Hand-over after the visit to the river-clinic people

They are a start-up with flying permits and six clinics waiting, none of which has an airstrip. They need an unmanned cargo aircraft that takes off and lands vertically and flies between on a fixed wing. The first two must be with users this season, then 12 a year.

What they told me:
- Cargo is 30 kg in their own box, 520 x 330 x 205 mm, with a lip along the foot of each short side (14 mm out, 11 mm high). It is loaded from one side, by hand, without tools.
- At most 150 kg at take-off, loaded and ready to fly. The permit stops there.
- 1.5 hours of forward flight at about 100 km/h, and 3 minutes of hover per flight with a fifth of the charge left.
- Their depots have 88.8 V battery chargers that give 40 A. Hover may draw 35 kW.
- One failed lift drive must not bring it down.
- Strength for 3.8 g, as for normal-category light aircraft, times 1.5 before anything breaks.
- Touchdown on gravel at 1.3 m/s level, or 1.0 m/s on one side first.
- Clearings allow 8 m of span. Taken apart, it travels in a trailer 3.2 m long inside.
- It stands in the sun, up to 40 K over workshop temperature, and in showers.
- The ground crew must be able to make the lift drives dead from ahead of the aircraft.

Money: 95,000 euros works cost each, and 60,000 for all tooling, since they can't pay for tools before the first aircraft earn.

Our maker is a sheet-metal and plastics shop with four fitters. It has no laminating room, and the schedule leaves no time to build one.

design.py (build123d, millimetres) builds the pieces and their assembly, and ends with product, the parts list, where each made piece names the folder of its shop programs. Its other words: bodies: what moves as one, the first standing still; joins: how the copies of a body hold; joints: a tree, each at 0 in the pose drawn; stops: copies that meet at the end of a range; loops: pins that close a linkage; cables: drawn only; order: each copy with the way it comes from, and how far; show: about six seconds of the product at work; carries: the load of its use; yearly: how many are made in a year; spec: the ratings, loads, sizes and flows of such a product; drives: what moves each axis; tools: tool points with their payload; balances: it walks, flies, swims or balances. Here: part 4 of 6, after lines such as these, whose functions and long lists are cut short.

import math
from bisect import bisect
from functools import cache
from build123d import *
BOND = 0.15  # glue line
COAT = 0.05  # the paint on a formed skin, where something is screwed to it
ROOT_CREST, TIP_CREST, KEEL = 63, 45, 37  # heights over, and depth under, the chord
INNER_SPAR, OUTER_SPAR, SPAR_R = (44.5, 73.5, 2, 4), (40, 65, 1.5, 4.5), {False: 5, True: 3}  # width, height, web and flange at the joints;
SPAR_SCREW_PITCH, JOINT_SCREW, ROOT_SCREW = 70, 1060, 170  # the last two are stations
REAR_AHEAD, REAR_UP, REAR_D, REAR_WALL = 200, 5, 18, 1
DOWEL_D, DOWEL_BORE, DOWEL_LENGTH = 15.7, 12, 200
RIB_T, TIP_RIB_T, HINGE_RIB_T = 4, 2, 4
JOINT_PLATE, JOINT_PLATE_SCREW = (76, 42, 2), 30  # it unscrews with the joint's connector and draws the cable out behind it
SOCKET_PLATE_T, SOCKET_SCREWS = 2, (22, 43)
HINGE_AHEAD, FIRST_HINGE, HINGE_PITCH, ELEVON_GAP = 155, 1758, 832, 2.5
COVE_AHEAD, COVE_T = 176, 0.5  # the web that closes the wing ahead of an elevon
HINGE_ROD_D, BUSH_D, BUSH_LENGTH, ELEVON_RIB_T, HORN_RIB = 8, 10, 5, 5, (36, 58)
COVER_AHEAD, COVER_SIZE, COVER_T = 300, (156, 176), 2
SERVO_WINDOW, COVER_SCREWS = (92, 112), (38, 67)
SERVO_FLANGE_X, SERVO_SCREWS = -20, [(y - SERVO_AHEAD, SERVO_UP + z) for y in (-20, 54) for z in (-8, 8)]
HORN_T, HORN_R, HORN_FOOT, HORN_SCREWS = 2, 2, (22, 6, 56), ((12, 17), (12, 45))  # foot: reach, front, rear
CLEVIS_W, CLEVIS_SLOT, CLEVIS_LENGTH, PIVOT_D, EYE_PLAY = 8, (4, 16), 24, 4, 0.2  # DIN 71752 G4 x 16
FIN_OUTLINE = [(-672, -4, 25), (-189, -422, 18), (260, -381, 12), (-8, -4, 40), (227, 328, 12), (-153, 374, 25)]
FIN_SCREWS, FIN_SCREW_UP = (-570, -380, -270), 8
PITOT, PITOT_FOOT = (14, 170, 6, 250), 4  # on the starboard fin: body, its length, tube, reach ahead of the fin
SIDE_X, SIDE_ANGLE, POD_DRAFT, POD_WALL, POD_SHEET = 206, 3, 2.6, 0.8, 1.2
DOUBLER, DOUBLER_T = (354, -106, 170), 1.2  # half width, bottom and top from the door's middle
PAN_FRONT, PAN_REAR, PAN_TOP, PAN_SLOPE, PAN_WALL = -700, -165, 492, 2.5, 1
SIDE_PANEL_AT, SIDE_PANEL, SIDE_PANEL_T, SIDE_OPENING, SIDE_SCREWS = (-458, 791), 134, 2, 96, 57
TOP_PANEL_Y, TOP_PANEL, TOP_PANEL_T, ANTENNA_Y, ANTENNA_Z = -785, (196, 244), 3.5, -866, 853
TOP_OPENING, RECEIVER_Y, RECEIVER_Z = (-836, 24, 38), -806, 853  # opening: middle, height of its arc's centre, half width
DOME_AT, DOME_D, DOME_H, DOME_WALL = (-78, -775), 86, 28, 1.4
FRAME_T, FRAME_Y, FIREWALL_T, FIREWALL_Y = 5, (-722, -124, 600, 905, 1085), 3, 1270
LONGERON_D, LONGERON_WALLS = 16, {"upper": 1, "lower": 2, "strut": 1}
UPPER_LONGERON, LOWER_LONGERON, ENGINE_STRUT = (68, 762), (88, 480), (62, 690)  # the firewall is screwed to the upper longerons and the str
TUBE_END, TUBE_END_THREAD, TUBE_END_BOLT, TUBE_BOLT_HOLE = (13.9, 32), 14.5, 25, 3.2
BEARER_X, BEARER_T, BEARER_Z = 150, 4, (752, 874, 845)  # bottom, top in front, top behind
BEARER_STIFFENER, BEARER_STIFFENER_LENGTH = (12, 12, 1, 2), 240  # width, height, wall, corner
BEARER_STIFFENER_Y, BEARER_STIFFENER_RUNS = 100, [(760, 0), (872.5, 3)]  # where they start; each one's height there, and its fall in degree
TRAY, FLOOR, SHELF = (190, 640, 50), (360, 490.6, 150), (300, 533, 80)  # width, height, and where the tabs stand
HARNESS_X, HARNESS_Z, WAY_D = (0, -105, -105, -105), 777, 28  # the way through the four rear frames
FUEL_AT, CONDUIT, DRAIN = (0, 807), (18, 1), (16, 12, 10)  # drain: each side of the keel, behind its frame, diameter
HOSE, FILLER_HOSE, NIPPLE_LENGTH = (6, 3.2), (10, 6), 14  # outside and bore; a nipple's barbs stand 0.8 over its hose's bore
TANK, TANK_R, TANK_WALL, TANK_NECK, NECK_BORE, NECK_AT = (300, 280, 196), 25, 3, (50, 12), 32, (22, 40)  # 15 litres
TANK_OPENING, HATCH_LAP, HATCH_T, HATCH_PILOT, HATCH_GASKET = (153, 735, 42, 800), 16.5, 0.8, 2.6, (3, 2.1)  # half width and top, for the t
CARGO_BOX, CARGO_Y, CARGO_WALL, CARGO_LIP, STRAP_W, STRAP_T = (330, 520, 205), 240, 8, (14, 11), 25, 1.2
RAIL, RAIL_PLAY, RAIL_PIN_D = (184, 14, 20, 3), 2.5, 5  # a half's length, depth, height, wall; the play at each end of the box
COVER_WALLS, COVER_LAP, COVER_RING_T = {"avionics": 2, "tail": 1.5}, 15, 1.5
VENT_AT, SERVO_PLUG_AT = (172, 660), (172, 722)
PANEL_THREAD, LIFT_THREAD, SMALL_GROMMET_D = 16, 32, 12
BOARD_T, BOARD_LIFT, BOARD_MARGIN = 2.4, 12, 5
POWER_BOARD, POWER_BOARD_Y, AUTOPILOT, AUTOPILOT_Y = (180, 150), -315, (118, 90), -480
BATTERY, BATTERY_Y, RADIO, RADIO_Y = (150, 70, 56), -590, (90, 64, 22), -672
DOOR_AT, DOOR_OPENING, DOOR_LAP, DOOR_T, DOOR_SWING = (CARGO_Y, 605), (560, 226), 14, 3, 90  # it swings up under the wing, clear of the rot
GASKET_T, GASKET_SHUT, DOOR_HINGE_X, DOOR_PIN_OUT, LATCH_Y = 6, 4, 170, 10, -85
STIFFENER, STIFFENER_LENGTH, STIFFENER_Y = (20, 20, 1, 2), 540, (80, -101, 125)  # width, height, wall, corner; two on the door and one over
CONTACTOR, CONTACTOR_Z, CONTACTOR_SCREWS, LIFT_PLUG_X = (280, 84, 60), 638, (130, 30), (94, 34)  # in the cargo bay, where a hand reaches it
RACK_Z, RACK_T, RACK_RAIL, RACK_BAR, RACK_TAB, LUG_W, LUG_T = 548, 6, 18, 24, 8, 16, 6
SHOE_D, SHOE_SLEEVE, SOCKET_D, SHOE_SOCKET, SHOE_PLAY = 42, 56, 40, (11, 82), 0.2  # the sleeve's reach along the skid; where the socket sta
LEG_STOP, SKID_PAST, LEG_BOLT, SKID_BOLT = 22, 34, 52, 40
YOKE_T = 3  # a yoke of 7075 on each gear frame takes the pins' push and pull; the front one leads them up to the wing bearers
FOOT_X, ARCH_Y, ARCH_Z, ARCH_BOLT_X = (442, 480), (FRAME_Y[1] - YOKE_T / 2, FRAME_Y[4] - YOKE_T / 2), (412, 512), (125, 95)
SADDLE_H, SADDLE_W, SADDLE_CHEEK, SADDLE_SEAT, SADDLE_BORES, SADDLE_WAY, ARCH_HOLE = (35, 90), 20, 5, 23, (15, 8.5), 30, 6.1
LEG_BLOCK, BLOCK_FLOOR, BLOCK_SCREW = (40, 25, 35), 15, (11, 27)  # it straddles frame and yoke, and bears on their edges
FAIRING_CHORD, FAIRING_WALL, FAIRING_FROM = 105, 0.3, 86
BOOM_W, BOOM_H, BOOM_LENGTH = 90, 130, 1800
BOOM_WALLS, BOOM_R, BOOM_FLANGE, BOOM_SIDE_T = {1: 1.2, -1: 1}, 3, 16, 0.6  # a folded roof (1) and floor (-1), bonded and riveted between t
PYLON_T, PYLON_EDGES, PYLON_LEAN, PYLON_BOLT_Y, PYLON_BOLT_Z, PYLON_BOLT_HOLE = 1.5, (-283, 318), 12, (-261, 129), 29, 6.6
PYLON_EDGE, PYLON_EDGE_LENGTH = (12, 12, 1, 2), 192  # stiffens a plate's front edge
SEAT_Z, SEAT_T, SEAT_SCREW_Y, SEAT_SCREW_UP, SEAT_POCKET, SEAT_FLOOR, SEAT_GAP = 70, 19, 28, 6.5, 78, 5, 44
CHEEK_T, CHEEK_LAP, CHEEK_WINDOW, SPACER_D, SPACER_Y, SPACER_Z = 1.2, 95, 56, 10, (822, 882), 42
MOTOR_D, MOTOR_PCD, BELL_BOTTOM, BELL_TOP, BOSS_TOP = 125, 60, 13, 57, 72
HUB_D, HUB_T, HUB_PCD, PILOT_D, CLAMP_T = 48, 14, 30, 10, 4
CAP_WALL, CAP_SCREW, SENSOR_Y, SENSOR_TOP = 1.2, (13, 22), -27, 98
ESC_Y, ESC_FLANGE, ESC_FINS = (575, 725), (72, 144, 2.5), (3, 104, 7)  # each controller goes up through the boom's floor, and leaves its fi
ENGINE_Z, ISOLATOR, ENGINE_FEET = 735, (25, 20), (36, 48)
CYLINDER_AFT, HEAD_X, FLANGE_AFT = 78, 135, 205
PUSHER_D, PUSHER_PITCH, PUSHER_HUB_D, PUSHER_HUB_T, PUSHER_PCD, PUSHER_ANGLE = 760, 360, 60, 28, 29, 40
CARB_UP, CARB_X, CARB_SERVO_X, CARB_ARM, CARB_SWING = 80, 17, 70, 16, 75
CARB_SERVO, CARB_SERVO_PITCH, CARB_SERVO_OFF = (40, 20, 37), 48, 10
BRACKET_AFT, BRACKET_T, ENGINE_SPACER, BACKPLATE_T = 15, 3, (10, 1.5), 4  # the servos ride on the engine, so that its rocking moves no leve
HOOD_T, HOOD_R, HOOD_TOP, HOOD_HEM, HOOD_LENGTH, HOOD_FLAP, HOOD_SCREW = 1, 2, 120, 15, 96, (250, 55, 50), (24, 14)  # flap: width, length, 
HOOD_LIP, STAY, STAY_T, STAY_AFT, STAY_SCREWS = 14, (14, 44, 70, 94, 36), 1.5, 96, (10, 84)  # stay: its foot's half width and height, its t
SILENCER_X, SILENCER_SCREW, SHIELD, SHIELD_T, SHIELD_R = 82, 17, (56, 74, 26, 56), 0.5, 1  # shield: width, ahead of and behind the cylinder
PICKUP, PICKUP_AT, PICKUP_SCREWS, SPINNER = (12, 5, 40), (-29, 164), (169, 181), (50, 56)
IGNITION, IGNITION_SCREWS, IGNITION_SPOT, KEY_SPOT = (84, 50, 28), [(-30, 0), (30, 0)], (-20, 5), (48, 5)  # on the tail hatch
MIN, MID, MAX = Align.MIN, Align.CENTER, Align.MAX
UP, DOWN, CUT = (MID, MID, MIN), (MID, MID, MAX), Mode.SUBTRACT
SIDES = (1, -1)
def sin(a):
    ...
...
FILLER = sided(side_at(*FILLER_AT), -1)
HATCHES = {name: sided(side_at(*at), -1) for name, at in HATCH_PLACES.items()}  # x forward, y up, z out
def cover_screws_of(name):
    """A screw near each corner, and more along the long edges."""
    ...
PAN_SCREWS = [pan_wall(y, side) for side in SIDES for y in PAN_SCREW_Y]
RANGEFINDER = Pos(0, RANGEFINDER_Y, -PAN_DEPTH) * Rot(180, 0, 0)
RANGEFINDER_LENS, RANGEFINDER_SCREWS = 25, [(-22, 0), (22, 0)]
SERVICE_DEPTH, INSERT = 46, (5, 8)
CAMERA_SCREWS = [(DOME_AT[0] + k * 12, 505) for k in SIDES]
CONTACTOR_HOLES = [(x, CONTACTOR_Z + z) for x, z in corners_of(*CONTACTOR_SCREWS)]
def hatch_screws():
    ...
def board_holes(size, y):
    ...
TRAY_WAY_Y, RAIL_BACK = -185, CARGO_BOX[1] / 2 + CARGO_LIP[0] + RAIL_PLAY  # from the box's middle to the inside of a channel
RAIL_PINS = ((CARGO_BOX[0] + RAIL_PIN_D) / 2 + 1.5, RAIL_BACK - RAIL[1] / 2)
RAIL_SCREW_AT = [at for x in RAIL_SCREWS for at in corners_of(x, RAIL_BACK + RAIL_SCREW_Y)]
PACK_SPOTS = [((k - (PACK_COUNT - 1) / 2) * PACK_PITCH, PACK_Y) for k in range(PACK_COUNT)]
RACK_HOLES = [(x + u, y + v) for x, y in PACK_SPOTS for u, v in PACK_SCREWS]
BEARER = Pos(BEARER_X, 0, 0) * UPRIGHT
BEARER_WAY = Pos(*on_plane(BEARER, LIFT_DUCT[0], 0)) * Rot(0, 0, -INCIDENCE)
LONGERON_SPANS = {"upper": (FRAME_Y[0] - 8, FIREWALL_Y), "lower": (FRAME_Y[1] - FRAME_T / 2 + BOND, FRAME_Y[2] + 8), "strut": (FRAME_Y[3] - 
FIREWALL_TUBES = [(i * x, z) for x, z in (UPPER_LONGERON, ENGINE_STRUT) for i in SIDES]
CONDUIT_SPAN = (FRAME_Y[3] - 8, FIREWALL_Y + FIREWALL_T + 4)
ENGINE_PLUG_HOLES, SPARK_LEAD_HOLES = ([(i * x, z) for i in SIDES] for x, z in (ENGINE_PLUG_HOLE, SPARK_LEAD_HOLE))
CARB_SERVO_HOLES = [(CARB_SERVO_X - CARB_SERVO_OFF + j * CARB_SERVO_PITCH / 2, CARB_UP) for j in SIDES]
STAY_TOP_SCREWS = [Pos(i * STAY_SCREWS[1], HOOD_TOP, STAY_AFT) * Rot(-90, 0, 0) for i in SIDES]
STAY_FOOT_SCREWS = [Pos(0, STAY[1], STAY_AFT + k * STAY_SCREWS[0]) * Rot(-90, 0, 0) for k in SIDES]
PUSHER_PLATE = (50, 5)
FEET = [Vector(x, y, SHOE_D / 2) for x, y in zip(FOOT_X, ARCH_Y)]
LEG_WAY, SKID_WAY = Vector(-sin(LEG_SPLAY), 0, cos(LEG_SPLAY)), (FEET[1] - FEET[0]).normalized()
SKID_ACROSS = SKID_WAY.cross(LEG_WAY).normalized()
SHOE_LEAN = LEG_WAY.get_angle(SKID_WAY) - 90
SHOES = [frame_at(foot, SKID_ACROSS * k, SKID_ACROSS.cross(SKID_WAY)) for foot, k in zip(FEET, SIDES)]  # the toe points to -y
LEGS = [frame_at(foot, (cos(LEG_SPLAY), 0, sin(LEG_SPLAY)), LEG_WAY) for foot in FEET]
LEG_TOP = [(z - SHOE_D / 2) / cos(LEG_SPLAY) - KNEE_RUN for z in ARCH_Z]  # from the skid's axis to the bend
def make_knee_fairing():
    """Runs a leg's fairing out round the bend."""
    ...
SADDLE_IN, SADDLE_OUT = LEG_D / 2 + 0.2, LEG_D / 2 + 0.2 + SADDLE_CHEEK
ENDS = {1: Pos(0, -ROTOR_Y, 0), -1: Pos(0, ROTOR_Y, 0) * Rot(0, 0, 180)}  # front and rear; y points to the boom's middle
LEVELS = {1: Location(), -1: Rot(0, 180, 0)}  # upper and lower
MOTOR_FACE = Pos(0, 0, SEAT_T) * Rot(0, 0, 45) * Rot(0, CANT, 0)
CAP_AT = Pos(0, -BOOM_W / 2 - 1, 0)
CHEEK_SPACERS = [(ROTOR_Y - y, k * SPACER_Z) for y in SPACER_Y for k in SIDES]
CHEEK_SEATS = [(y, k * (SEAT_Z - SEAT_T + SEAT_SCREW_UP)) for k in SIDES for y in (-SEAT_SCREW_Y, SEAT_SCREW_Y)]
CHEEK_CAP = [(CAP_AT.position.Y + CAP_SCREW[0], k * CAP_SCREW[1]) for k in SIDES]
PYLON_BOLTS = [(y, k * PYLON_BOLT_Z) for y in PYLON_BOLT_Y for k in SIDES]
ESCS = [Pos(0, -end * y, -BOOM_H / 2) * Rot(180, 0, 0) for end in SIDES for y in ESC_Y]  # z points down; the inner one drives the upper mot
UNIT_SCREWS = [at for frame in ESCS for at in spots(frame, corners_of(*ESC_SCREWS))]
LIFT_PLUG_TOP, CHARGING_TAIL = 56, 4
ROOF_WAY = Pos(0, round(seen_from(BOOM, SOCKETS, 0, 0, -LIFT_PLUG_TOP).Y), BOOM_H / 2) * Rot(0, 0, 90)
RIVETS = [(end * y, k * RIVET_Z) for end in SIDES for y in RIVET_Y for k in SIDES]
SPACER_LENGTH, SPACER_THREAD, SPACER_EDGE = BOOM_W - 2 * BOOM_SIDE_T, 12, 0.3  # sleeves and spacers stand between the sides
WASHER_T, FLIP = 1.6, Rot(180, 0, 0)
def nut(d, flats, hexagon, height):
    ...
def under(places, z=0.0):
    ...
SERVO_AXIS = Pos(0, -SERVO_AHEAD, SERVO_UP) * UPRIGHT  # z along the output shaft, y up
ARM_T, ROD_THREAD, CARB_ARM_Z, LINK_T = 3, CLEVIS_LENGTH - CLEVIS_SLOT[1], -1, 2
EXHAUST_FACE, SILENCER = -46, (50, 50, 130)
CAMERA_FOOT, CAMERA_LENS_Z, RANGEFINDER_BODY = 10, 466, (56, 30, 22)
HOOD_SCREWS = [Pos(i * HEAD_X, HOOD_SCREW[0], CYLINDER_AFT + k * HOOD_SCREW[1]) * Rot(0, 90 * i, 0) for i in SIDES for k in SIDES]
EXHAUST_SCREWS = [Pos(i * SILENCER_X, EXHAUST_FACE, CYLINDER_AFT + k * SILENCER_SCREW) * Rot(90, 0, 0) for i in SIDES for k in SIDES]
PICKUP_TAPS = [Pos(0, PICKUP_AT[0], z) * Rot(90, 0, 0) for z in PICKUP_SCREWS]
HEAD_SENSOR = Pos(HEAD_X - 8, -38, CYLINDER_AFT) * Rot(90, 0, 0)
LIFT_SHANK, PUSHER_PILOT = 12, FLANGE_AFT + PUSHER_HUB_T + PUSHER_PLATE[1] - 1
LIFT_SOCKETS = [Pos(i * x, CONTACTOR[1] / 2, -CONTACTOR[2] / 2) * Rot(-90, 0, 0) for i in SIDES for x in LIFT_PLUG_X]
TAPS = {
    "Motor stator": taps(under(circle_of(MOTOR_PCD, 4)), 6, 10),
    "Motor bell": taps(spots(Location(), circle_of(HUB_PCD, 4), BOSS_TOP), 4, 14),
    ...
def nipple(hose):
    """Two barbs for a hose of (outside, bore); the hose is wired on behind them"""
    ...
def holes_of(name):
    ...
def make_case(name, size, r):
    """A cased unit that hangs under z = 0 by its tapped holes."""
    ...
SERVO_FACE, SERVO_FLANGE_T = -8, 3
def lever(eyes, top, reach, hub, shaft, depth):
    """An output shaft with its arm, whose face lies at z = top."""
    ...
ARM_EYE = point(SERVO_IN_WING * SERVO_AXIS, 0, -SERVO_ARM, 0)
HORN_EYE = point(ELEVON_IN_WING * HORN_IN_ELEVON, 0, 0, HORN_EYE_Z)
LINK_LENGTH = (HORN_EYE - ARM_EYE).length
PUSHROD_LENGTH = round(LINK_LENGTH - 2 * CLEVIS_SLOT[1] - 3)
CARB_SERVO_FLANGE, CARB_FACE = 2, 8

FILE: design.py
@cache
def make_carburettor_servo():
    """Its shaft lies on z and points forward, like the carburettor's."""
    with BuildPart() as part:
        with Locations((-CARB_SERVO_OFF, 0, CARB_FACE)):
            Box(*CARB_SERVO, align=UP)
        with BuildSketch(Plane.XY.offset(BRACKET_AFT + BRACKET_T)):
            with Locations((-CARB_SERVO_OFF, 0)):
                RectangleRounded(CARB_SERVO_PITCH + 8, CARB_SERVO[1] - 2, 2)
                with GridLocations(CARB_SERVO_PITCH, 0, 2, 1):
                    Circle(1.7, mode=CUT)
        extrude(amount=CARB_SERVO_FLANGE)
        add(bore(Pos(0, 0, CARB_FACE + 10), 5.06, 10), mode=CUT)
    return part.part


@cache
def make_carburettor_servo_arm():
    return lever(holes_of("Carburettor servo arm"), CARB_ARM_Z, CARB_ARM, 6, 5, 20)


@cache
def make_carburettor_lever():
    return lever(holes_of("Carburettor lever"), CARB_ARM_Z, CARB_ARM, 6, 5, 40)


@cache
def make_carburettor_link():
    with BuildPart() as part:
        with BuildSketch():
            SlotCenterToCenter(CARB_SERVO_X - CARB_X, 10)
            with GridLocations(CARB_SERVO_X - CARB_X, 0, 2, 1):
                Circle(PIVOT_D / 2 + 0.05, mode=CUT)
        extrude(amount=LINK_T)
    return part.part


CRANK_D, CRANK_NOSE, PLUG_X, GENERATOR_R = 20, 188, 162, 46


@cache
def make_engine():
    """An air-cooled two-stroke flat twin, with its generator at the front and its carburettor on top."""
    fins = [(r, x + dx) for x in range(62, 118, 8) for r, dx in ((26, 0), (41, 0), (41, 2.5), (26, 2.5))]
    with BuildPart() as part:
        with BuildSketch():
            RectangleRounded(2 * ENGINE_FEET[0] + 22, 2 * ENGINE_FEET[1] + 22, 11)
            with Locations(*corners_of(*ENGINE_FEET)):
                Circle(3.3, mode=CUT)
        extrude(amount=BACKPLATE_T)
        add(turned([(0, BACKPLATE_T), (GENERATOR_R, BACKPLATE_T), (GENERATOR_R, 30), (38, 34), (38, 122), (24, 150), (21, CRANK_NOSE), (CRANK_D / 2 + 0.03, CRANK_NOSE), (CRANK_D / 2 + 0.03, 90), (0, 90)]))
        with Locations(*(Pos(0, 0, CYLINDER_AFT) * Rot(0, 90 * i, 0) for i in SIDES)):
            add(turned([(0, 20), (32, 20), (32, 50), (26, 54), *fins, (26, 118), (38, 118), (38, HEAD_X), (8, HEAD_X), (8, PLUG_X - 2), (6, PLUG_X), (0, PLUG_X)]))
        with Locations(*((i * SILENCER_X, EXHAUST_FACE, CYLINDER_AFT) for i in SIDES)):
            Box(32, 26, 48, align=(MID, MIN, MID))
        with Locations((0, CARB_UP - 2, CARB_FACE)):
            Box(52, 26, 44, align=UP)
        with Locations((0, 30, 52)):
            Box(36, 40, 34, align=(MID, MIN, MID))
        with Locations((0, STAY[1], STAY_AFT)):
            Box(2 * STAY[0] - 6, 14, STAY[4], align=(MID, MAX, MID))
        with Locations(Pos(FUEL_AT[0], FUEL_AT[1] - ENGINE_Z, CARB_FACE) * FLIP):
            add(nipple(HOSE))
        with Locations((0, *PICKUP_AT)):
            Box(PICKUP[0], 12, 22, align=(MID, MIN, MIN))
        add([*holes_of("Engine"), *(bore(Pos(i * CARB_X, CARB_UP, 38), 5.06, 40) for i in SIDES)], mode=CUT)
    return part.part

@cache
def make_crankshaft():
    pilot = PUSHER_PILOT
    with BuildPart() as part:
        add(turned([(0, 91), (CRANK_D / 2, 91), (CRANK_D / 2, CRANK_NOSE + 0.3), (22, CRANK_NOSE + 0.3), (27, CRANK_NOSE + 8), (27, FLANGE_AFT), (PILOT_D / 2, FLANGE_AFT), (PILOT_D / 2, pilot - 0.8), (PILOT_D / 2 - 0.8, pilot), (0, pilot)]))
        add(holes_of("Crankshaft"), mode=CUT)
    return part.part


@cache
def make_crank_sensor():
    """Reaches over the propeller's flange, whose magnet times the spark."""
    with BuildPart() as part:
        with Locations((0, *PICKUP_AT)):
            Box(*PICKUP, align=(MID, MAX, MIN))
        add([bore(at * Pos(0, 0, PICKUP[1]), 3.4, PICKUP[1]) for at in PICKUP_TAPS], mode=CUT)
    return part.part


HEAD_SENSOR_STUD, SPINNER_SEAT = 6, 34


@cache
def make_head_sensor():
    with BuildPart() as part:
        with BuildSketch():
            RegularPolygon(3.5, 6, major_radius=False)
        extrude(amount=8)
        Cylinder(2, HEAD_SENSOR_STUD, align=DOWN)
    return part.part


@cache
def make_spinner():
    """The cone that the starter's cup seats on."""
    r, length = SPINNER[0] / 2, SPINNER[1]
    return turned([(r - 5, 0), (r, 0), (r, length / 3, 50), (6, length), (5, length), (5, SPINNER_SEAT), (2.75, SPINNER_SEAT), (2.75, 8), (6, 8), (6, SPINNER_SEAT - 2), (r - 5, length / 3)])


@cache
def make_silencer():
    with BuildPart() as part:
        Box(*SILENCER, align=(MID, MAX, MID))
        fillet(part.edges(), 9)
        with Locations(Pos(0, -SILENCER[1] + 12, 42) * Rot(70, 0, 0)):
            Cylinder(10, 52, align=UP)
            Cylinder(9, 52, align=UP, mode=CUT)
        with Locations(*((0, 0, k * SILENCER_SCREW) for k in SIDES)):
            Cylinder(5.5 / 2, 120, rotation=(90, 0, 0), mode=CUT)
    return part.part


ISOLATOR_STUD = 12


@cache
def make_isolator():
    r, h = ISOLATOR[0] / 2, ISOLATOR[1]
    with BuildPart() as part:
        add(turned([(0, -ISOLATOR_STUD), (3, -ISOLATOR_STUD), (3, 0), (r, 0), (r, 2), (r - 1.5, h / 2), (r, h - 2), (r, h), (0, h)]))
        add(holes_of("Isolator"), mode=CUT)
    return part.part


PANEL_SHANK, PANEL_TAIL, PLUG_TOP = 16, 20, 26


def panel_part(head, tail_d):
    """A fitting for a 16 mm panel hole; head: its (r, z) corners over the panel."""
    return turned([(0, -PANEL_TAIL), (tail_d / 2, -PANEL_TAIL), (tail_d / 2, -PANEL_SHANK), (PANEL_THREAD / 2, -PANEL_SHANK), (PANEL_THREAD / 2, 0), *head, (0, head[-1][1])])


@cache
def make_connector():
    return panel_part([(11, 0), (11, 3), (8, 3), (8, 5), (10, 5), (10, 16), (7.5, 18), (6.5, PLUG_TOP)], 13)


@cache
def make_stop_switch():
    return panel_part([(12, 0), (12, 2), (9, 3), (9, 6), (6, 6), (6, 9), (12, 9), (12, 12), (8, 14)], 13)


@cache
def make_fuel_valve():
    with BuildPart() as part:
        add(panel_part([(11, 0), (11, 2), (9, 3), (5, 3), (5, 1)], 13))
        with Locations(Pos(0, 0, -PANEL_TAIL) * FLIP):
            add(nipple(FILLER_HOSE))
    return part.part


@cache
def make_key_switch():
    with BuildPart() as part:
        add(panel_part([(11, 0), (11, 2), (9, 4)], 13))
        with Locations((0, 0, 4)):
            Box(16, 4, 10, align=UP)
    return part.part


LIFT_HEAD = [(18, 0), (18, 3), (15, 3), (15, 6), (18, 6), (18, 30)]


@cache
def make_lift_connector(tail, plugged=True):
    """A socket with its plug, or with its cap."""
    plug = [(14, 34), (11, LIFT_PLUG_TOP - 6), (10, LIFT_PLUG_TOP), (0, LIFT_PLUG_TOP)] if plugged else [(16, 32), (0, 32)]
    return turned([(0, -LIFT_SHANK - tail), (14, -LIFT_SHANK - tail), (14, -LIFT_SHANK), (LIFT_THREAD / 2, -LIFT_SHANK), (LIFT_THREAD / 2, 0), *LIFT_HEAD, *plug])


@cache
def make_lock_ring():
    return nut(LIFT_THREAD, 36, 5, 5)


PITOT_SCREWS = FIN_SCREW_AT[:2]


@cache
def make_pitot():
    """Its foot lies on the fin, and its body covers the lead's hole. Ram and static pressure are taken in free air, ahead of the wing's tip."""
    (d, length, tube_d, reach), (y, up) = PITOT, FIN_WAY
    with BuildPart() as part:
        with BuildSketch():
            with Locations(((PITOT_SCREWS[0][0] + PITOT_SCREWS[1][0]) / 2, (FIN_SCREW_UP + up) / 2 - 1)):
                RectangleRounded(PITOT_SCREWS[1][0] - PITOT_SCREWS[0][0] + 16, 32, 8)
            with Locations(*PITOT_SCREWS):
                Circle(5.5 / 2, mode=CUT)
        extrude(amount=PITOT_FOOT)
        with Locations(Pos(y + d, up, PITOT_FOOT + d / 2 - 2) * Rot(0, -90, 0)):
            tip = y + d - FIN_OUTLINE[0][0] + reach
            add(turned([(0, 0), (d / 2, 0, 4), (d / 2, length), (tube_d / 2, length + 2 * d), (tube_d / 2, tip, 1.9), (1, tip), (1, tip - 10), (0, tip - 10)]))
    return mirrored(part.part)


STOPPER_TOP, PROBE_D, NIPPLES = 5 + NIPPLE_LENGTH, 4, [((-11, 0), FILLER_HOSE), ((6, -9), HOSE), ((6, 9), HOSE)]  # filler, vent, feed


@cache
def make_tank_stopper():
    r = NECK_BORE / 2
    with BuildPart() as part:
        add(turned([(0, -10), (r - 1, -10), (r + 0.2, -7), (r + 0.2, 0), (19, 0), (19, 5), (0, 5)]))
        for at, hose in NIPPLES:
            with Locations((*at, 5)):
                add(nipple(hose))
                Cylinder(hose[1] / 2 - 0.5, 2 * STOPPER_TOP, align=DOWN, mode=CUT)
        Cylinder(PROBE_D / 2 - 0.2, 2 * STOPPER_TOP, mode=CUT)
    return part.part


@cache
def make_fuel_probe():
    reach = TANK[2] + TANK_NECK[1] - TANK_WALL - 5
    return turned([(0, -reach), (PROBE_D / 2 - 1, -reach), (PROBE_D / 2, 2 - reach), (PROBE_D / 2, 5), (5, 5), (5, STOPPER_TOP), (0, STOPPER_TOP)])


def strap(half, buckle):
    """Webbing round a load and what lies under it; half: the (x, z, radius) corners that it lies on, from the bottom up."""
    inside = outline([*half, *((-x, z, r) for x, z, r in half[::-1])])
    with BuildPart() as part:
        with BuildSketch(Plane.XZ.offset(-STRAP_W / 2)):
            add(inside)
            offset(amount=STRAP_T)
            add(inside, mode=CUT)
        extrude(amount=STRAP_W)
        with Locations(buckle * Pos(0, 0, STRAP_T)):
            Box(36, STRAP_W + 6, 7, align=UP)
    return part.part


@cache
def make_tank_strap():
    return strap([(TANK[0] / 2, -FRAME_T, 0), (TANK[0] / 2, TANK[2], TANK_R)], Pos(-NECK_AT[0], 0, TANK[2]))


CARGO_R = 15


@cache
def make_lock_pin():
    r, catch = RAIL_PIN_D / 2, -RAIL[2] - 0.1
    return turned([(0, catch - 6), (r - 0.5, catch - 6), (r, catch - 3), (r + 0.4, catch - 1), (r + 0.4, catch), (r, catch), (r, 0), (5, 0), (5, 2), (3.5, 5), (3.5, 16), (5, 19), (5, 22), (2, 22), (2, 26), (0, 26)])


@cache
def make_cargo_box():
    with BuildPart() as part:
        Box(*CARGO_BOX, align=UP)
        fillet(part.edges().filter_by(Axis.Z) + part.edges().group_by(Axis.Z)[-1], CARGO_R)
        with Locations((0, 0, CARGO_BOX[2] / 2)):
            Box(*(size - 2 * CARGO_WALL for size in CARGO_BOX), mode=CUT)
        with Locations(*(Rot(0, 0, a) * Pos(0, CARGO_BOX[1] / 2 + CARGO_LIP[0], 0) for a in (0, 180))):
            Box(CARGO_BOX[0], CARGO_LIP[0] + CARGO_R, CARGO_LIP[1], align=(MID, MAX, MIN))
        with BuildSketch(Plane.XY.offset(CARGO_BOX[2] * 0.6)):  # a handle on each side
            with Locations(*((i * CARGO_BOX[0] / 2, 0) for i in SIDES)):
                RectangleRounded(72, 140, 14)
                RectangleRounded(54, 116, 6, mode=CUT)
            Rectangle(*(size - 2 for size in CARGO_BOX[:2]), mode=CUT)
        extrude(amount=16)
    return part.part


LEAF_T, KNUCKLE = 3, (5, 9, 20)  # radius; half length of the middle and of all three
DOOR_FACE = GASKET_SHUT + DOOR_T


@cache
def make_hinge_base():
    r, middle, half = KNUCKLE
    with BuildPart() as part:
        with Locations((-4, 0, -DOOR_PIN_OUT)):
            Box(26, 2 * half, LEAF_T, align=(MIN, MID, MIN))
        for k in SIDES:
            with Locations((0, k * (half + middle + 0.2) / 2, 0)):
                Cylinder(r, half - middle - 0.2, rotation=(90, 0, 0))
                Box(8, half - middle - 0.2, DOOR_PIN_OUT, align=DOWN)
        Cylinder(2, 2 * half, rotation=(90, 0, 0))
        add([bore(at, 4.5, 20) for at in spots(Location(), FIXED_LEAF_HOLES)], mode=CUT)
    return part.part


@cache
def make_hinge_leaf():
    r, middle, half = KNUCKLE
    with BuildPart() as part:
        with Locations((-r - 3, 0, DOOR_FACE - DOOR_PIN_OUT)):
            Box(32, 2 * half, LEAF_T, align=(MAX, MID, MIN))
            Box(8, 2 * middle, LEAF_T, align=(MIN, MID, MIN))
        Cylinder(r, 2 * middle, rotation=(90, 0, 0))
        with Locations(Rot(0, -DOOR_SWING, 0) * Pos(0, 0, LEAF_T - DOOR_PIN_OUT)):
            Box(11, 2 * middle, 4.5, align=(MIN, MID, MIN))  # the heel that stops the open door
        Cylinder(2.03, 2 * half, rotation=(90, 0, 0), mode=CUT)
        add([bore(at, 4.5, 20) for at in spots(Location(), MOVING_LEAF_HOLES)], mode=CUT)
    return part.part


LATCH_BASE_T = 2.5


@cache
def make_latch_base():
    with BuildPart() as part:
        with BuildSketch():
            with Locations((-10, 0)):
                RectangleRounded(38, 30, 6)
            with Locations(*LATCH_HOLES):
                Circle(4.5 / 2, mode=CUT)
        extrude(amount=LATCH_BASE_T)
        Cylinder(7, DOOR_FACE, align=UP)
        add(bore(Pos(0, 0, DOOR_FACE), 6.04, DOOR_FACE - 0.8), mode=CUT)
    return part.part


@cache
def make_latch_button():
    ramp, rise = 4.5, 2.5  # the ramp draws the door in against its gasket
    with BuildPart() as part:
        for z, less in ((DOOR_FACE, 2 * ramp), (DOOR_FACE + rise, 0)):
            with BuildSketch(Plane.XY.offset(z)):
                with Locations((10, 0)):
                    SlotOverall(38 - less, 16 - less)
        loft()
        extrude(part.faces().sort_by(Axis.Z)[-1], amount=1)
        with Locations((6, 0, DOOR_FACE + rise + 1)):
            Box(22, 3, 7, align=UP)
        add(bore(Pos(0, 0, DOOR_FACE), 6, DOOR_FACE - 1))
    return part.part


ANTENNA_STUD = 18


@cache
def make_antenna():
    return turned([(0, -ANTENNA_STUD), (4, -ANTENNA_STUD), (4, 0), (8, 0), (8, 5), (7, 6), (7, 38, 5), (0, 38)])


RECEIVER = (40, 14)


@cache
def make_receiver():
    return turned([(0, -RECEIVER[1]), (RECEIVER[0] / 2, -RECEIVER[1]), (RECEIVER[0] / 2, 0, 4), (0, 0)])


CAMERA_REACH, CAMERA_TOP = FRAME_Y[0] - FRAME_T / 2 - DOME_AT[1], 18


@cache
def make_camera():
    """z = 0 lies on the frame; y is up."""
    with BuildPart() as part:
        Box(40, 22, CAMERA_FOOT, align=DOWN)
        with Locations((0, 0, -CAMERA_FOOT)):
            Box(18, 14, CAMERA_REACH - CAMERA_FOOT, align=DOWN)
        with Locations(Pos(0, CAMERA_TOP, -CAMERA_REACH) * Rot(90, 0, 0)):
            lens = CAMERA_TOP + CAMERA_SCREWS[0][1] - CAMERA_LENS_Z
            add(turned([(0, 0), (21, 0), (21, lens - 14), (14, lens - 12), (14, lens), (11, lens), (11, lens - 2), (0, lens - 2)]))
        add(holes_of("Camera"), mode=CUT)
    return part.part


@cache
def make_rangefinder():
    with BuildPart() as part:
        add(make_case("Rangefinder", RANGEFINDER_BODY, 3))
        Cylinder(RANGEFINDER_LENS / 2 - 1, PAN_WALL, align=UP)
    return part.part


@cache
def make_board_post(name, d):
    with BuildPart() as part:
        Cylinder(d / 2, BOARD_LIFT, align=DOWN)
        add(holes_of(name), mode=CUT)
    return part.part


# Starboard pieces that are the port ones in a mirror


@cache
def make_starboard_skin(outer, side):
    return mirrored(make_wing_skin(outer, side))


@cache
def make_starboard_strip(outer):
    return mirrored(make_nose_strip(outer))


@cache
def make_starboard_foam(outer):
    return mirrored(make_wing_foam(outer))


@cache
def make_starboard_knee_fairing():
    return mirrored(make_knee_fairing())


# ---------------------------------------------------------------- where the copies stand: port first, then starboard


def each(frames, *inside):
    return [frame * at for frame in frames for at in inside]


def lifted(frames, z):
    return each(frames, Pos(0, 0, z))


def heading(frame, azimuth):
    """The frame, turned about its z until x points that way in plan."""
    ahead = way(frame.inverse(), cos(azimuth), sin(azimuth), 0)
    return frame * Rot(0, 0, math.degrees(math.atan2(ahead.Y, ahead.X)))


ALONG = Rot(0, 90, 0)  # z along x
REAR_SPAR = WING * Pos(0, -REAR_AHEAD, REAR_UP)
BAYS = both(*(WING * Pos(s, 0, 0) for s in SERVO_STATIONS))
SERVOS, ELEVONS = each(BAYS, SERVO_IN_WING), each(BAYS, ELEVON_IN_WING)
HORNS = each(ELEVONS, HORN_IN_ELEVON)
LINKS = each(BAYS, frame_at(ARM_EYE, HORN_EYE - ARM_EYE, (1, 0, 0)))
CLEVISES = each(LINKS, Location(), Pos(LINK_LENGTH, 0, 0) * Rot(0, 0, 180))
HINGE_LINE = WING * Pos(ROD_START, -HINGE_AHEAD, HINGE_UP) * ALONG
FINS = both_flat(TIP_END * Pos(0, 0, FIN_HALF + COAT))
FIN_FACE = TIP_END * Pos(0, 0, 2 * (FIN_HALF + COAT))
PITOT_AT = sided(FIN_FACE, -1)
EDGE = WING * EDGE_IN_WING
RIB_X = (ELEVON_LENGTH - ELEVON_RIB_T) / 2
SOCKET_BOXES = [SOCKETS, sided(SOCKETS, -1) * Rot(0, 0, 180)]
PYLON_PLUGS = under(SOCKET_SPOTS, -SOCKET_PLATE_T)

BOOMS = both(BOOM)
HEADS = each(BOOMS, *ENDS.values())
STANDS = [(side, end, level) for side in SIDES for end in SIDES for level in SIDES]
SEATS = [sided(BOOM, side) * ENDS[end] * LEVELS[level] * Pos(0, 0, SEAT_Z - SEAT_T) * Rot(0, 0, 0 if side * end * level > 0 else 90) for side, end, level in STANDS]
MOTORS = each(SEATS, MOTOR_FACE)
HANDS = [-side * end * level for side, end, level in STANDS]  # 1 turns anticlockwise, seen from above
AZIMUTHS = (144, 30, 20, 175, 255, 86, 145, 13)
BELLS = [heading(motor, azimuth) for motor, azimuth in zip(MOTORS, AZIMUTHS)]
ROTORS = [bell * Pos(0, 0, BOSS_TOP + HUB_T / 2) * Rot(0 if level > 0 else 180, 0, 0) for bell, (_, _, level) in zip(BELLS, STANDS)]
CHEEK_FACES = each(HEADS, *(at * UPRIGHT * Pos(0, 0, BOOM_W / 2 + CHEEK_T) for at in LEVELS.values()))
BOLT_LINES = both(*spots(BOOM * UPRIGHT, PYLON_BOLTS))
PYLON_FACE = BOOM_W / 2 + PYLON_T
PYLON_NOSE = Pos(0, PYLON_EDGES[0], -BOOM_H / 2) * Rot(PYLON_LEAN, 0, 0) * Pos(0, PYLON_EDGE[0] / 2, 6)

FRAMES = [Pos(0, y, 0) * ACROSS for y in FRAME_Y]
FIREWALL = Pos(0, FIREWALL_Y + FIREWALL_T / 2, 0) * ACROSS
LOWER_LONGERONS = both(Pos(LOWER_LONGERON[0], LONGERON_SPANS["lower"][1], LOWER_LONGERON[1]) * ACROSS)
TRAY_OVER = Pos(0, 0, TRAY[1] + FRAME_T / 2)
POWER_AT, AUTOPILOT_AT = (TRAY_OVER * Pos(0, y, BOARD_LIFT) for y in (POWER_BOARD_Y, AUTOPILOT_Y))
BOARD_POSTS, BOARD_DAMPERS = (each(spots(TRAY_OVER, board_holes(*board)), FLIP) for board in ((POWER_BOARD, POWER_BOARD_Y), (AUTOPILOT, AUTOPILOT_Y)))
BATTERY_AT, RADIO_AT = (TRAY_OVER * Pos(0, y, 0) * FLIP for y in (BATTERY_Y, RADIO_Y))
COVERS = {name: frame * Pos(0, 0, HATCH_GASKET[1]) for name, frame in HATCHES.items()}
COVER_RINGS = {name: frame * Pos(0, 0, -POD_WALL - BOND - COVER_RING_T) for name, frame in HATCHES.items()}
IGNITION_AT, IGNITION_SWITCH = COVERS["tail"] * Pos(*IGNITION_SPOT), COVERS["tail"] * Pos(*KEY_SPOT, COVER_WALLS["tail"])
ENGINE_PLUGS = each(spots(FIREWALL, ENGINE_PLUG_HOLES, -FIREWALL_T / 2), FLIP)  # the generator's and the choke's to port, the throttle's and the sensors' to starboard
RACK = Pos(0, 0, RACK_Z)
CAMERA_AT = FRAMES[0] * Pos(DOME_AT[0], CAMERA_SCREWS[0][1], FRAME_T / 2) * Rot(0, 180, 0)
RANGEFINDER_AT = PAN * RANGEFINDER * Pos(0, 0, -PAN_WALL)
TANK_AT = Pos(0, (FRAME_Y[2] + FRAME_Y[3]) / 2, SHELF[1] + FRAME_T / 2)
STOPPER_AT = TANK_AT * Pos(*NECK_AT, TANK[2] + TANK_NECK[1])
CARGO_FLOOR = Pos(0, CARGO_Y, FLOOR[1] + FRAME_T / 2)
CONTACTOR_AT = FRAMES[1] * Pos(0, CONTACTOR_Z, -FRAME_T / 2)
HATCH_AT = FRAMES[2] * Pos(0, 0, FRAME_T / 2 + HATCH_GASKET[1])
TUBE_ENDS = spots(FIREWALL, FIREWALL_TUBES, FIREWALL_T / 2)
TUBE_BOLTS = each(TUBE_ENDS, Pos(0, 0, TUBE_END_BOLT) * Rot(-90, 0, 0))
SERVICE_BOX = SERVICE * Pos(0, 0, -POD_WALL - BOND)
SERVO_PLUG = FRAMES[1] * Pos(*SERVO_PLUG_AT, -FRAME_T / 2) * FLIP
JOINT_PLUG = JOINT_PLATE_AT * Pos(0, 0, JOINT_PLATE[2])
CHARGING = SERVICE_BOX * Pos(0, 0, 2.5 - SERVICE_DEPTH)
PANEL_FITTINGS = [*((at, FRAME_T) for at in both(SERVO_PLUG)), *((at, JOINT_PLATE[2]) for at in both(JOINT_PLUG)), (MASTER, POD_WALL), (STOP, POD_WALL), (ARMING, POD_WALL),
                  *((at, FIREWALL_T) for at in ENGINE_PLUGS), (IGNITION_SWITCH, COVER_WALLS["tail"]), (FILLER, POD_WALL + 0.3)]  # the last stands where the wall curves
DOOR_WALL = POD_WALL + BOND + DOUBLER_T
DOOR_SCREWS = [(at, t) for frames, holes, z, t in ((DOOR_HINGES, FIXED_LEAF_HOLES, LEAF_T - DOOR_PIN_OUT, LEAF_T + DOOR_WALL), (LATCHES, LATCH_HOLES, LATCH_BASE_T, LATCH_BASE_T + DOOR_WALL),
                                                   (DOOR_HINGES, MOVING_LEAF_HOLES, DOOR_FACE + LEAF_T - DOOR_PIN_OUT, LEAF_T + DOOR_T)) for frame in frames for at in spots(frame, holes, z)]

CRANK = ENGINE * Rot(0, 0, -PUSHER_ANGLE)
CARB_SERVOS = [ENGINE * Pos(i * CARB_SERVO_X, CARB_UP, 0) for i in SIDES]  # throttle, choke
CARB_SHAFTS = [ENGINE * Pos(i * CARB_X, CARB_UP, 0) for i in SIDES]
CARB_PINS = each([at for pair in zip(CARB_SERVOS, CARB_SHAFTS) for at in pair], Pos(0, CARB_ARM, CARB_ARM_Z))
CARB_SHOULDER, LINK_THREAD = LINK_T + 2 * EYE_PLAY, 5
BRACKETS = [ENGINE * Pos(0, 0, BRACKET_AFT + BRACKET_T / 2) * at for at in LEVELS.values()]
FEET_AT = spots(ENGINE, corners_of(*ENGINE_FEET))
SPINNER_AT = CRANK * Pos(0, 0, FLANGE_AFT + PUSHER_HUB_T + PUSHER_PLATE[1])

ARCH_BOLTS = [Pos(i * x, y, z) for x, y, z in zip(ARCH_BOLT_X, ARCH_Y, ARCH_Z) for i in SIDES]
LEG_BLOCKS = lifted(ARCH_BOLTS[:2], SADDLE_H[0]) + lifted(ARCH_BOLTS[2:], SADDLE_H[1])
SLEEVES = each(SHOES, Rot(-90, 0, 0))
SHOE_SOCKETS = [shoe * Rot(SHOE_LEAN * SIDES[k], 0, 0) * Rot(0, 0, 180 * k) for k, shoe in enumerate(SHOES)]
SHOE_BOLTS = [(sided(at, side), d / 2) for side in SIDES for k in (0, 1)
              for at, d in ((SLEEVES[k] * Pos(0, 0, SKID_BOLT) * Rot(0, 90 * SIDES[k], 0), SHOE_D), (SHOE_SOCKETS[k] * Pos(0, 0, LEG_BOLT) * Rot(0, 90, 0), SOCKET_D))]
KNEES = [leg * Pos(0, 0, top) for leg, top in zip(LEGS, LEG_TOP)]


def tapped_at(name, frames, over):
    """Where the heads sit of the screws that go through a wall of that thickness into a unit."""
    return each(frames, *(at * Pos(0, 0, over) for at, _, _ in TAPS[name]))


AT = {
    # Wing
    "Port inner upper skin": [WING],
    "Port inner lower skin": [WING],
    "Port outer upper skin": [WING],
    "Port outer lower skin": [WING],
    "Starboard inner upper skin": [sided(WING, -1)],
    "Starboard inner lower skin": [sided(WING, -1)],
    "Starboard outer upper skin": [sided(WING, -1)],
    "Starboard outer lower skin": [sided(WING, -1)],
    "Port inner foam": [WING],
    "Port outer foam": [WING],
    "Starboard inner foam": [sided(WING, -1)],
    "Starboard outer foam": [sided(WING, -1)],
    "Port inner nose strip": [WING * NOSE_IN_WING],
    "Port outer nose strip": [WING * NOSE_IN_WING],
    "Starboard inner nose strip": [sided(WING * NOSE_IN_WING, -1)],
    "Starboard outer nose strip": [sided(WING * NOSE_IN_WING, -1)],
    "Inner edge strip": both_flat(EDGE),
    "Outer edge strip": both_flat(EDGE),
    "Tip edge strip": both_flat(EDGE),
    "Cove web": each(BAYS, Pos(0, -COVE_AHEAD, (COVE_TOP + COVE_BOTTOM) / 2) * Rot(90, 0, 0)),
    "Inner spar": both_flat(SPAR),
    "Outer spar": both_flat(SPAR),
    "Inner rear spar": both_flat(REAR_SPAR),
    "Outer rear spar": both_flat(REAR_SPAR),

    "Spar nut": both(SPAR * Pos(JOINT_SCREW, 0, OUTER_SPAR[3] + BOND / 2 - OUTER_SPAR[1] / 2)),
    "Dowel": both(*(REAR_SPAR * Pos(s, 0, 0) * ALONG for s in (crossing(BEARER, REAR_AHEAD, REAR_UP) - 14, crossing(INNER_END, REAR_AHEAD, REAR_UP) - DOWEL_LENGTH / 2))),
    "Root rib": both_flat(ROOT_RIB),
    "Inner joint rib": both_flat(INNER_RIB),
    "Joint plate": both(JOINT_PLATE_AT),
    "Joint plate screw": both(*spots(JOINT_PLUG, JOINT_PLATE_SCREWS)),
    "Outer joint rib": both_flat(OUTER_RIB),
    "Inner hinge rib": both_flat(station(HINGE_STATIONS[0])),
    "Middle hinge rib": both_flat(station(HINGE_STATIONS[1])),
    "Outer hinge rib": both_flat(station(HINGE_STATIONS[2])),
    "Tip rib": both_flat(TIP_RIB),
    "Outboard pylon plate": both_flat(PYLONS[1]),
    "Inboard pylon plate": both_flat(PYLONS[-1]),
    "Hardpoint": both_flat(*map(hardpoint_at, SIDES)),
    "Pylon edge": each(BOOMS, *(Pos(k * (PYLON_FACE + BOND + PYLON_EDGE[0] / 2), 0, 0) * PYLON_NOSE for k in SIDES)),
    "Socket box": SOCKET_BOXES,
    "Socket plate": SOCKET_BOXES,
    "Socket screw": each(SOCKET_BOXES, *under(corners_of(*SOCKET_SCREWS), -SOCKET_PLATE_T)),
    "Pylon connector": each(SOCKET_BOXES, *PYLON_PLUGS),
    "Spar collar": both_flat(COLLAR),
    "Hinge rod": both(HINGE_LINE),
    "Rod stop": both(HINGE_LINE * Pos(0, 0, -BOND) * FLIP),
    "Fin skin A": FINS,
    "Fin skin B": FINS,
    "Fin core": FINS,
    "Fin rim": FINS,
    "Fin foam": FINS,
    "Spar screw": both(*(SPAR * Pos(s, 0, -INNER_SPAR[1] / 2) * FLIP for s in SPAR_SCREWS)),
    "Hole plug": both(*(WING * Pos(p.X, p.Y, -KEEL) * FLIP for p in SPAR_KEY_HOLES)),
    "Hardpoint screw": both(*(at for k in SIDES for at in hardpoint_screws(k))),
    "Fin nut": both(*each(spots(TIP_RIB, FIN_SCREW_AT, -TIP_RIB_T / 2), FLIP)),
    "Fin screw": spots(FIN_FACE, FIN_SCREW_AT) + [sided(FIN_FACE * Pos(*FIN_SCREW_AT[2]), -1)],
    "Pitot": [PITOT_AT],
    "Pitot screw": [sided(at, -1) for at in spots(FIN_FACE, PITOT_SCREWS, PITOT_FOOT)],
    "Fin plug": [FIN_FACE * Pos(*FIN_WAY, -COAT)],
    # Elevons
    "Elevon upper skin": ELEVONS,
    "Elevon lower skin": ELEVONS,
    "Elevon foam": ELEVONS,
    "Elevon nose strip": ELEVONS,
    "Elevon edge strip": each(BAYS, EDGE_IN_WING),
    "Elevon rib": each(ELEVONS, *(Pos(k * RIB_X, 0, 0) for k in (-1, 1))),
    "Horn rib": ELEVONS,
    "Horn": HORNS,
    "Servo frame": SERVOS,
    "Servo cover": SERVOS,
    "Hinge bush": each(ELEVONS, *(Rot(0, 90 * k, 0) * Pos(0, 0, ELEVON_LENGTH / 2) for k in (-1, 1))),
    "Servo": SERVOS,
    "Servo arm": each(SERVOS, SERVO_AXIS),
    "Clevis": CLEVISES,
    "Jam nut": each(CLEVISES, Pos(CLEVIS_LENGTH, 0, 0) * ALONG),
    "Pushrod": each(LINKS, Pos((LINK_LENGTH + PUSHROD_LENGTH) / 2, 0, 0) * ALONG),
    "Link screw": lifted(CLEVISES, CLEVIS_W / 2),
    "Link nut": each(CLEVISES, FLIP * Pos(0, 0, CLEVIS_W / 2)),
    "Horn screw": each(HORNS, *under(HORN_SCREWS, -HORN_T)),
    "Servo screw": each(SERVOS, *spots(Pos(SERVO_FLANGE_X + SERVO_FLANGE_T, 0, 0) * UPRIGHT, SERVO_SCREWS)),
    "Cover screw": each(SERVOS, *under(corners_of(*COVER_SCREWS), -COVER_T)),
    # Booms and lift drives
    "Boom roof": BOOMS,
    "Boom floor": BOOMS,
    "Boom side": each(BOOMS, *(UPRIGHT * Pos(0, 0, k * (BOOM_W - BOOM_SIDE_T) / 2) for k in SIDES)),
    "Boom rivet": each(BOOMS, *(at for turn in LEVELS.values() for at in spots(turn * UPRIGHT, RIVETS, BOOM_W / 2))),
    "Pylon sleeve": lifted(BOLT_LINES, -SPACER_LENGTH / 2),
    "Boom spacer": each(HEADS, *spots(UPRIGHT, CHEEK_SPACERS, -SPACER_LENGTH / 2)),
    "Cheek": lifted(CHEEK_FACES, -CHEEK_T),
    "Motor seat": SEATS,
    "Rotor plate": lifted(BELLS, BOSS_TOP + HUB_T),
    "Nose cap": each(BOOMS, ENDS[1] * CAP_AT),
    "Tail cap": each(BOOMS, ENDS[-1] * CAP_AT),
    "Motor stator": MOTORS,
    "Motor bell": BELLS,
    "Anticlockwise rotor": [at for at, hand in zip(ROTORS, HANDS) if hand > 0],
    "Clockwise rotor": [at for at, hand in zip(ROTORS, HANDS) if hand < 0],
    "Motor controller": each(BOOMS, *ESCS),
    "Parking sensor": each(HEADS, *(CAP_AT * at * Pos(0, SENSOR_Y, SENSOR_TOP) for at in LEVELS.values())),
    "Grommet": both(*(pylon_ways(k)[0][0] for k in SIDES)),
    "Lift grommet": both(*(at for at, _ in pylon_ways(-1)[1:])),
    "Boom grommet": each(BOOMS, ROOF_WAY),
    "Controller nut": each(BOOMS, *each(UNIT_SCREWS, Pos(0, 0, -BOOM_WALLS[-1]) * FLIP)),
    "Unit screw": each(BOOMS, *lifted(UNIT_SCREWS, ESC_FLANGE[2])),
    "Seat screw": each(CHEEK_FACES, *spots(Location(), CHEEK_SEATS)),
    "Cheek screw": each(CHEEK_FACES, *spots(Location(), CHEEK_SPACERS)),
    "Cap screw": each(CHEEK_FACES, *spots(Location(), CHEEK_CAP)),
    "Motor screw": tapped_at("Motor stator", MOTORS, SEAT_FLOOR),
    "Rotor screw": tapped_at("Motor bell", BELLS, HUB_T + CLAMP_T),
    "Pylon bolt": lifted(BOLT_LINES, PYLON_FACE + WASHER_T),
    "Pylon washer": each(BOLT_LINES, Pos(0, 0, PYLON_FACE), FLIP * Pos(0, 0, PYLON_FACE)),
    "Pylon nut": each(BOLT_LINES, FLIP * Pos(0, 0, PYLON_FACE + WASHER_T)),
    # Pod
    "Port shell": [Location()],
    "Starboard shell": [Location()],
    "Port pod foam": [Location()],
    "Starboard pod foam": [Location()],
    "Door doubler": lifted([DOOR], -DOOR_WALL),
    "Spine": [UPRIGHT],
    "Keel": [UPRIGHT],
    "Bow": [UPRIGHT],
    "Nose frame": FRAMES[0:1],
    "Front main frame": FRAMES[1:2],
    "Rear main frame": FRAMES[2:3],
    "Tank frame": FRAMES[3:4],
    "Tail frame": FRAMES[4:5],
    "Front yoke": lifted(FRAMES[1:2], FRAME_T / 2),
    "Rear yoke": lifted(FRAMES[4:5], FRAME_T / 2),
    "Avionics tray": [Pos(0, 0, TRAY[1])],
    "Cargo floor": [Pos(0, 0, FLOOR[1])],
    "Tank shelf": [Pos(0, 0, SHELF[1])],
    "Battery rack": [RACK],
    "Lift pack": spots(RACK, PACK_SPOTS),
    "Lift contactor": [CONTACTOR_AT],
    "Contactor screw": spots(FRAMES[1], CONTACTOR_HOLES, FRAME_T / 2 + YOKE_T),
    "Rack screw": each([RACK], *under(RACK_HOLES, -LUG_T)),
    "Upper longeron": TUBE_ENDS[:2],
    "Engine strut": TUBE_ENDS[2:],
    "Tube end": TUBE_ENDS,
    "Tube bolt": lifted(TUBE_BOLTS, LONGERON_D / 2),
    "Tube nut": each(TUBE_BOLTS, FLIP * Pos(0, 0, LONGERON_D / 2)),
    "Firewall screw": each(TUBE_ENDS, FLIP * Pos(0, 0, FIREWALL_T)),
    "Fuel conduit": [Pos(FUEL_AT[0], CONDUIT_SPAN[1], FUEL_AT[1]) * ACROSS],
    "Conduit grommet": [Pos(FUEL_AT[0], CONDUIT_SPAN[0], FUEL_AT[1]) * ACROSS],
    "Harness grommet": [FRAMES[k] * Pos(HARNESS_X[k - 1], HARNESS_Z, FRAME_T / 2) for k in (2, 3)],
    "Firewall grommet": spots(FIREWALL, SPARK_LEAD_HOLES, FIREWALL_T / 2),
    "Vent grommet": [belly_at(*VENT_AT) * Pos(0, 0, BOND)],
    "Lower longeron": LOWER_LONGERONS,
    "Longeron plug": LOWER_LONGERONS,
    "Centre joiner": [JOINER],
    "Wing bearer": both_flat(BEARER),
    "Bearer stiffener": both(*(BEARER * Pos(BEARER_STIFFENER_Y, z, (BEARER_T + BEARER_STIFFENER[0]) / 2 + BOND) * Rot(0, 0, -fall) * ALONG for z, fall in BEARER_STIFFENER_RUNS)),
    "Bearer grommet": both(BEARER * BEARER_WAY * Pos(0, 0, BEARER_T / 2)),
    "Firewall": [FIREWALL],
    "Belly pan": [PAN],
    "Pan lug": each([PAN], *PAN_SCREWS),
    "Top panel": [Location()],
    "Camera dome": [DOME],
    "Service box": [SERVICE_BOX],
    "Side panel": [SERVICE],
    "Avionics hatch": [COVERS["avionics"]],
    "Avionics gasket": lifted([COVERS["avionics"]], -HATCH_GASKET[0]),
    "Avionics ring": [COVER_RINGS["avionics"]],
    "Tail hatch": [COVERS["tail"]],
    "Tail gasket": lifted([COVERS["tail"]], -HATCH_GASKET[0]),
    "Tail ring": [COVER_RINGS["tail"]],
    "Ring nut": [at * FLIP for name, frame in COVER_RINGS.items() for at in spots(frame, cover_screws_of(name))],
    "Ring screw": [at for name, frame in COVERS.items() for at in spots(frame, cover_screws_of(name), COVER_WALLS[name])],
    "Cargo door": [DOOR * Pos(0, 0, GASKET_SHUT)],
    "Door stiffener": spots(DOOR, [(0, y) for y in STIFFENER_Y[:2]], GASKET_SHUT - BOND - STIFFENER[0] / 2) + [DOOR * Pos(0, STIFFENER_Y[2], -DOOR_WALL - BOND - STIFFENER[0] / 2)],
    "Door gasket": [DOOR],
    "Fuel tank": [TANK_AT],
    "Tank hatch": [HATCH_AT],
    "Hatch gasket": lifted([HATCH_AT], -HATCH_GASKET[0]),
    "Hatch screw": spots(HATCH_AT, hatch_screws(), HATCH_T),
    "Power board": [POWER_AT],
    "Autopilot board": [AUTOPILOT_AT],
    "Hinge base": DOOR_HINGES,
    "Hinge leaf": DOOR_HINGES,
    "Latch base": LATCHES,
    "Latch button": LATCHES,
    "Door screw": [at for at, _ in DOOR_SCREWS],
    "Door nut": [at * Pos(0, 0, -grip) * FLIP for at, grip in DOOR_SCREWS],
    "Cargo box": lifted([CARGO_FLOOR], RAIL[3]),
    "Cargo rail": [CARGO_FLOOR * Pos(0, j * RAIL_BACK, RAIL[2] / 2) * Rot(90 - 90 * j, 90 - 90 * i, 0) for i, j in corners_of(1, 1)],
    "Rail screw": spots(CARGO_FLOOR, RAIL_SCREW_AT, RAIL[2]),
    "Rail nut": each(spots(CARGO_FLOOR, RAIL_SCREW_AT, -FRAME_T), FLIP),
    "Lock pin": spots(CARGO_FLOOR, corners_of(*RAIL_PINS), RAIL[2]),
    "Tank strap": spots(TANK_AT, [(0, -100), (0, 100)]),
    "Tank stopper": [STOPPER_AT],
    "Fuel probe": [STOPPER_AT],
    "Fuel valve": [FILLER],
    "Stop switch": [STOP],
    "Master switch": [MASTER],
    "Ignition switch": [IGNITION_SWITCH],
    "Harness connector": both(SERVO_PLUG) + both(JOINT_PLUG) + ENGINE_PLUGS[1:],
    "Generator connector": ENGINE_PLUGS[:1],
    "Lift connector": each([CONTACTOR_AT], *LIFT_SOCKETS),
    "Arming plug": [ARMING],
    "Charging socket": [CHARGING],
    "Panel nut": [at * Pos(0, 0, -wall) * FLIP for at, wall in PANEL_FITTINGS],
    "Lock ring": [at for box in SOCKET_BOXES for at in spots(box, SOCKET_SPOTS)] + [CHARGING * Pos(0, 0, -2.5) * FLIP],
    "Backup battery": [BATTERY_AT],
    "Radio": [RADIO_AT],
    "Camera": [CAMERA_AT],
    "Rangefinder": [RANGEFINDER_AT],
    "Satellite receiver": [Pos(0, RECEIVER_Y, RECEIVER_Z - BOND)],
    "Antenna": [Pos(0, ANTENNA_Y, ANTENNA_Z)],
    "Antenna nut": [Pos(0, ANTENNA_Y, ANTENNA_Z - 12) * FLIP],
    "Board post": BOARD_POSTS,
    "Board damper": BOARD_DAMPERS,
    "Post screw": lifted(BOARD_POSTS + BOARD_DAMPERS, FRAME_T),
    "Board screw": each(BOARD_POSTS + BOARD_DAMPERS, FLIP * Pos(0, 0, BOARD_LIFT + BOARD_T)),
    "Case screw": [at for name, frame in (("Backup battery", BATTERY_AT), ("Radio", RADIO_AT), ("Camera", CAMERA_AT)) for at in tapped_at(name, [frame], FRAME_T)],
    "Rangefinder screw": tapped_at("Rangefinder", [RANGEFINDER_AT], PAN_WALL),
    "Pan screw": each([PAN], *PAN_SCREWS),
    "Panel insert": spots(SERVICE_BOX, corners_of(SIDE_SCREWS, SIDE_SCREWS)),
    "Panel screw": spots(SERVICE, corners_of(SIDE_SCREWS, SIDE_SCREWS), SIDE_PANEL_T),
    # Engine
    "Cooling hood": [ENGINE],
    "Hood stay": [ENGINE],
    "Heat shield": [ENGINE * frame_at((i * SILENCER_X, EXHAUST_FACE - SILENCER[1] - SHIELD_T, CYLINDER_AFT), (0, 0, 1), (0, 1, 0)) for i in SIDES],
    "Pusher plate": [CRANK * Pos(0, 0, FLANGE_AFT + PUSHER_HUB_T)],
    "Carburettor link": [ENGINE * Pos(i * (CARB_SERVO_X + CARB_X) / 2, CARB_UP + CARB_ARM, CARB_ARM_Z + EYE_PLAY) for i in SIDES],
    "Engine": [ENGINE],
    "Crankshaft": [CRANK],
    "Carburettor lever": CARB_SHAFTS,
    "Pusher": [CRANK * Pos(0, 0, FLANGE_AFT + PUSHER_HUB_T / 2) * FLIP],
    "Silencer": spots(ENGINE, [(i * SILENCER_X, EXHAUST_FACE) for i in SIDES], CYLINDER_AFT),
    "Isolator": lifted(FEET_AT, -ISOLATOR[1]),
    "Ignition unit": [IGNITION_AT],
    "Crank sensor": [ENGINE],
    "Sensor screw": each([ENGINE], *lifted(PICKUP_TAPS, PICKUP[1])),
    "Head sensor": [ENGINE * HEAD_SENSOR],
    "Ignition screw": tapped_at("Ignition unit", [IGNITION_AT], COVER_WALLS["tail"]),
    "Servo bracket": BRACKETS,
    "Engine spacer": lifted(FEET_AT, BACKPLATE_T),
    "Carburettor servo": [at * Rot(0, 0, 90 - 90 * i) for at, i in zip(CARB_SERVOS, SIDES)],
    "Carburettor servo arm": CARB_SERVOS,
    "Carburettor pin": lifted(CARB_PINS, CARB_SHOULDER),
    "Carburettor servo screw": spots(ENGINE, [(i * x, y) for i in SIDES for x, y in CARB_SERVO_HOLES], BRACKET_AFT + BRACKET_T + CARB_SERVO_FLANGE),
    "Isolator nut": each(FEET_AT, FLIP * Pos(0, 0, ISOLATOR[1] + FIREWALL_T)),
    "Engine screw": lifted(FEET_AT, BRACKET_AFT + BRACKET_T),
    "Silencer screw": each([ENGINE], *lifted(EXHAUST_SCREWS, SILENCER[1] + SHIELD_T)),
    "Hood screw": each([ENGINE], *lifted(HOOD_SCREWS + STAY_TOP_SCREWS, HOOD_T)),
    "Stay screw": each([ENGINE], *lifted(STAY_FOOT_SCREWS, STAY_T)),
    "Stay nut": each([ENGINE], *each(STAY_TOP_SCREWS, FLIP * Pos(0, 0, STAY_T))),
    "Pusher screw": spots(SPINNER_AT, circle_of(PUSHER_PCD, 6)),
    "Spinner": [SPINNER_AT],
    "Spinner screw": lifted([SPINNER_AT], SPINNER_SEAT),
    # Skid gear
    "Front arch": [Pos(0, ARCH_Y[0], 0)],

    "Rear arch": [Pos(0, ARCH_Y[1], 0)],
    "Skid": both(frame_at(FEET[0] - SKID_WAY * SKID_PAST, SKID_ACROSS, SKID_WAY)),
    "Shoe sleeve": both(*SLEEVES),
    "Shoe socket": both(*SHOE_SOCKETS),
    "Toe": both(*each(SHOES, Pos(0, -SKID_PAST, 0))),
    "Front leg fairing": both(LEGS[0] * Pos(0, 0, FAIRING_FROM)),
    "Rear leg fairing": both(LEGS[1] * Pos(0, 0, FAIRING_FROM)),
    "Port knee fairing": KNEES,
    "Starboard knee fairing": [sided(at, -1) for at in KNEES],
    "Front saddle": ARCH_BOLTS[:2],
    "Rear saddle": ARCH_BOLTS[2:],
    "Front saddle screw": each(ARCH_BOLTS[:2], Pos(0, 0, SADDLE_SEAT) * FLIP),
    "Rear saddle screw": each(ARCH_BOLTS[2:], Pos(0, 0, SADDLE_SEAT) * FLIP),
    "Leg block": LEG_BLOCKS,
    "Block screw": each(LEG_BLOCKS, *(Pos(k * BLOCK_SCREW[0], LEG_BLOCK[1] / 2, BLOCK_SCREW[1]) * Rot(-90, 0, 0) for k in SIDES)),
    "Arch bolt": each(ARCH_BOLTS, Rot(-90, 0, 0) * Pos(0, 0, SADDLE_OUT)),
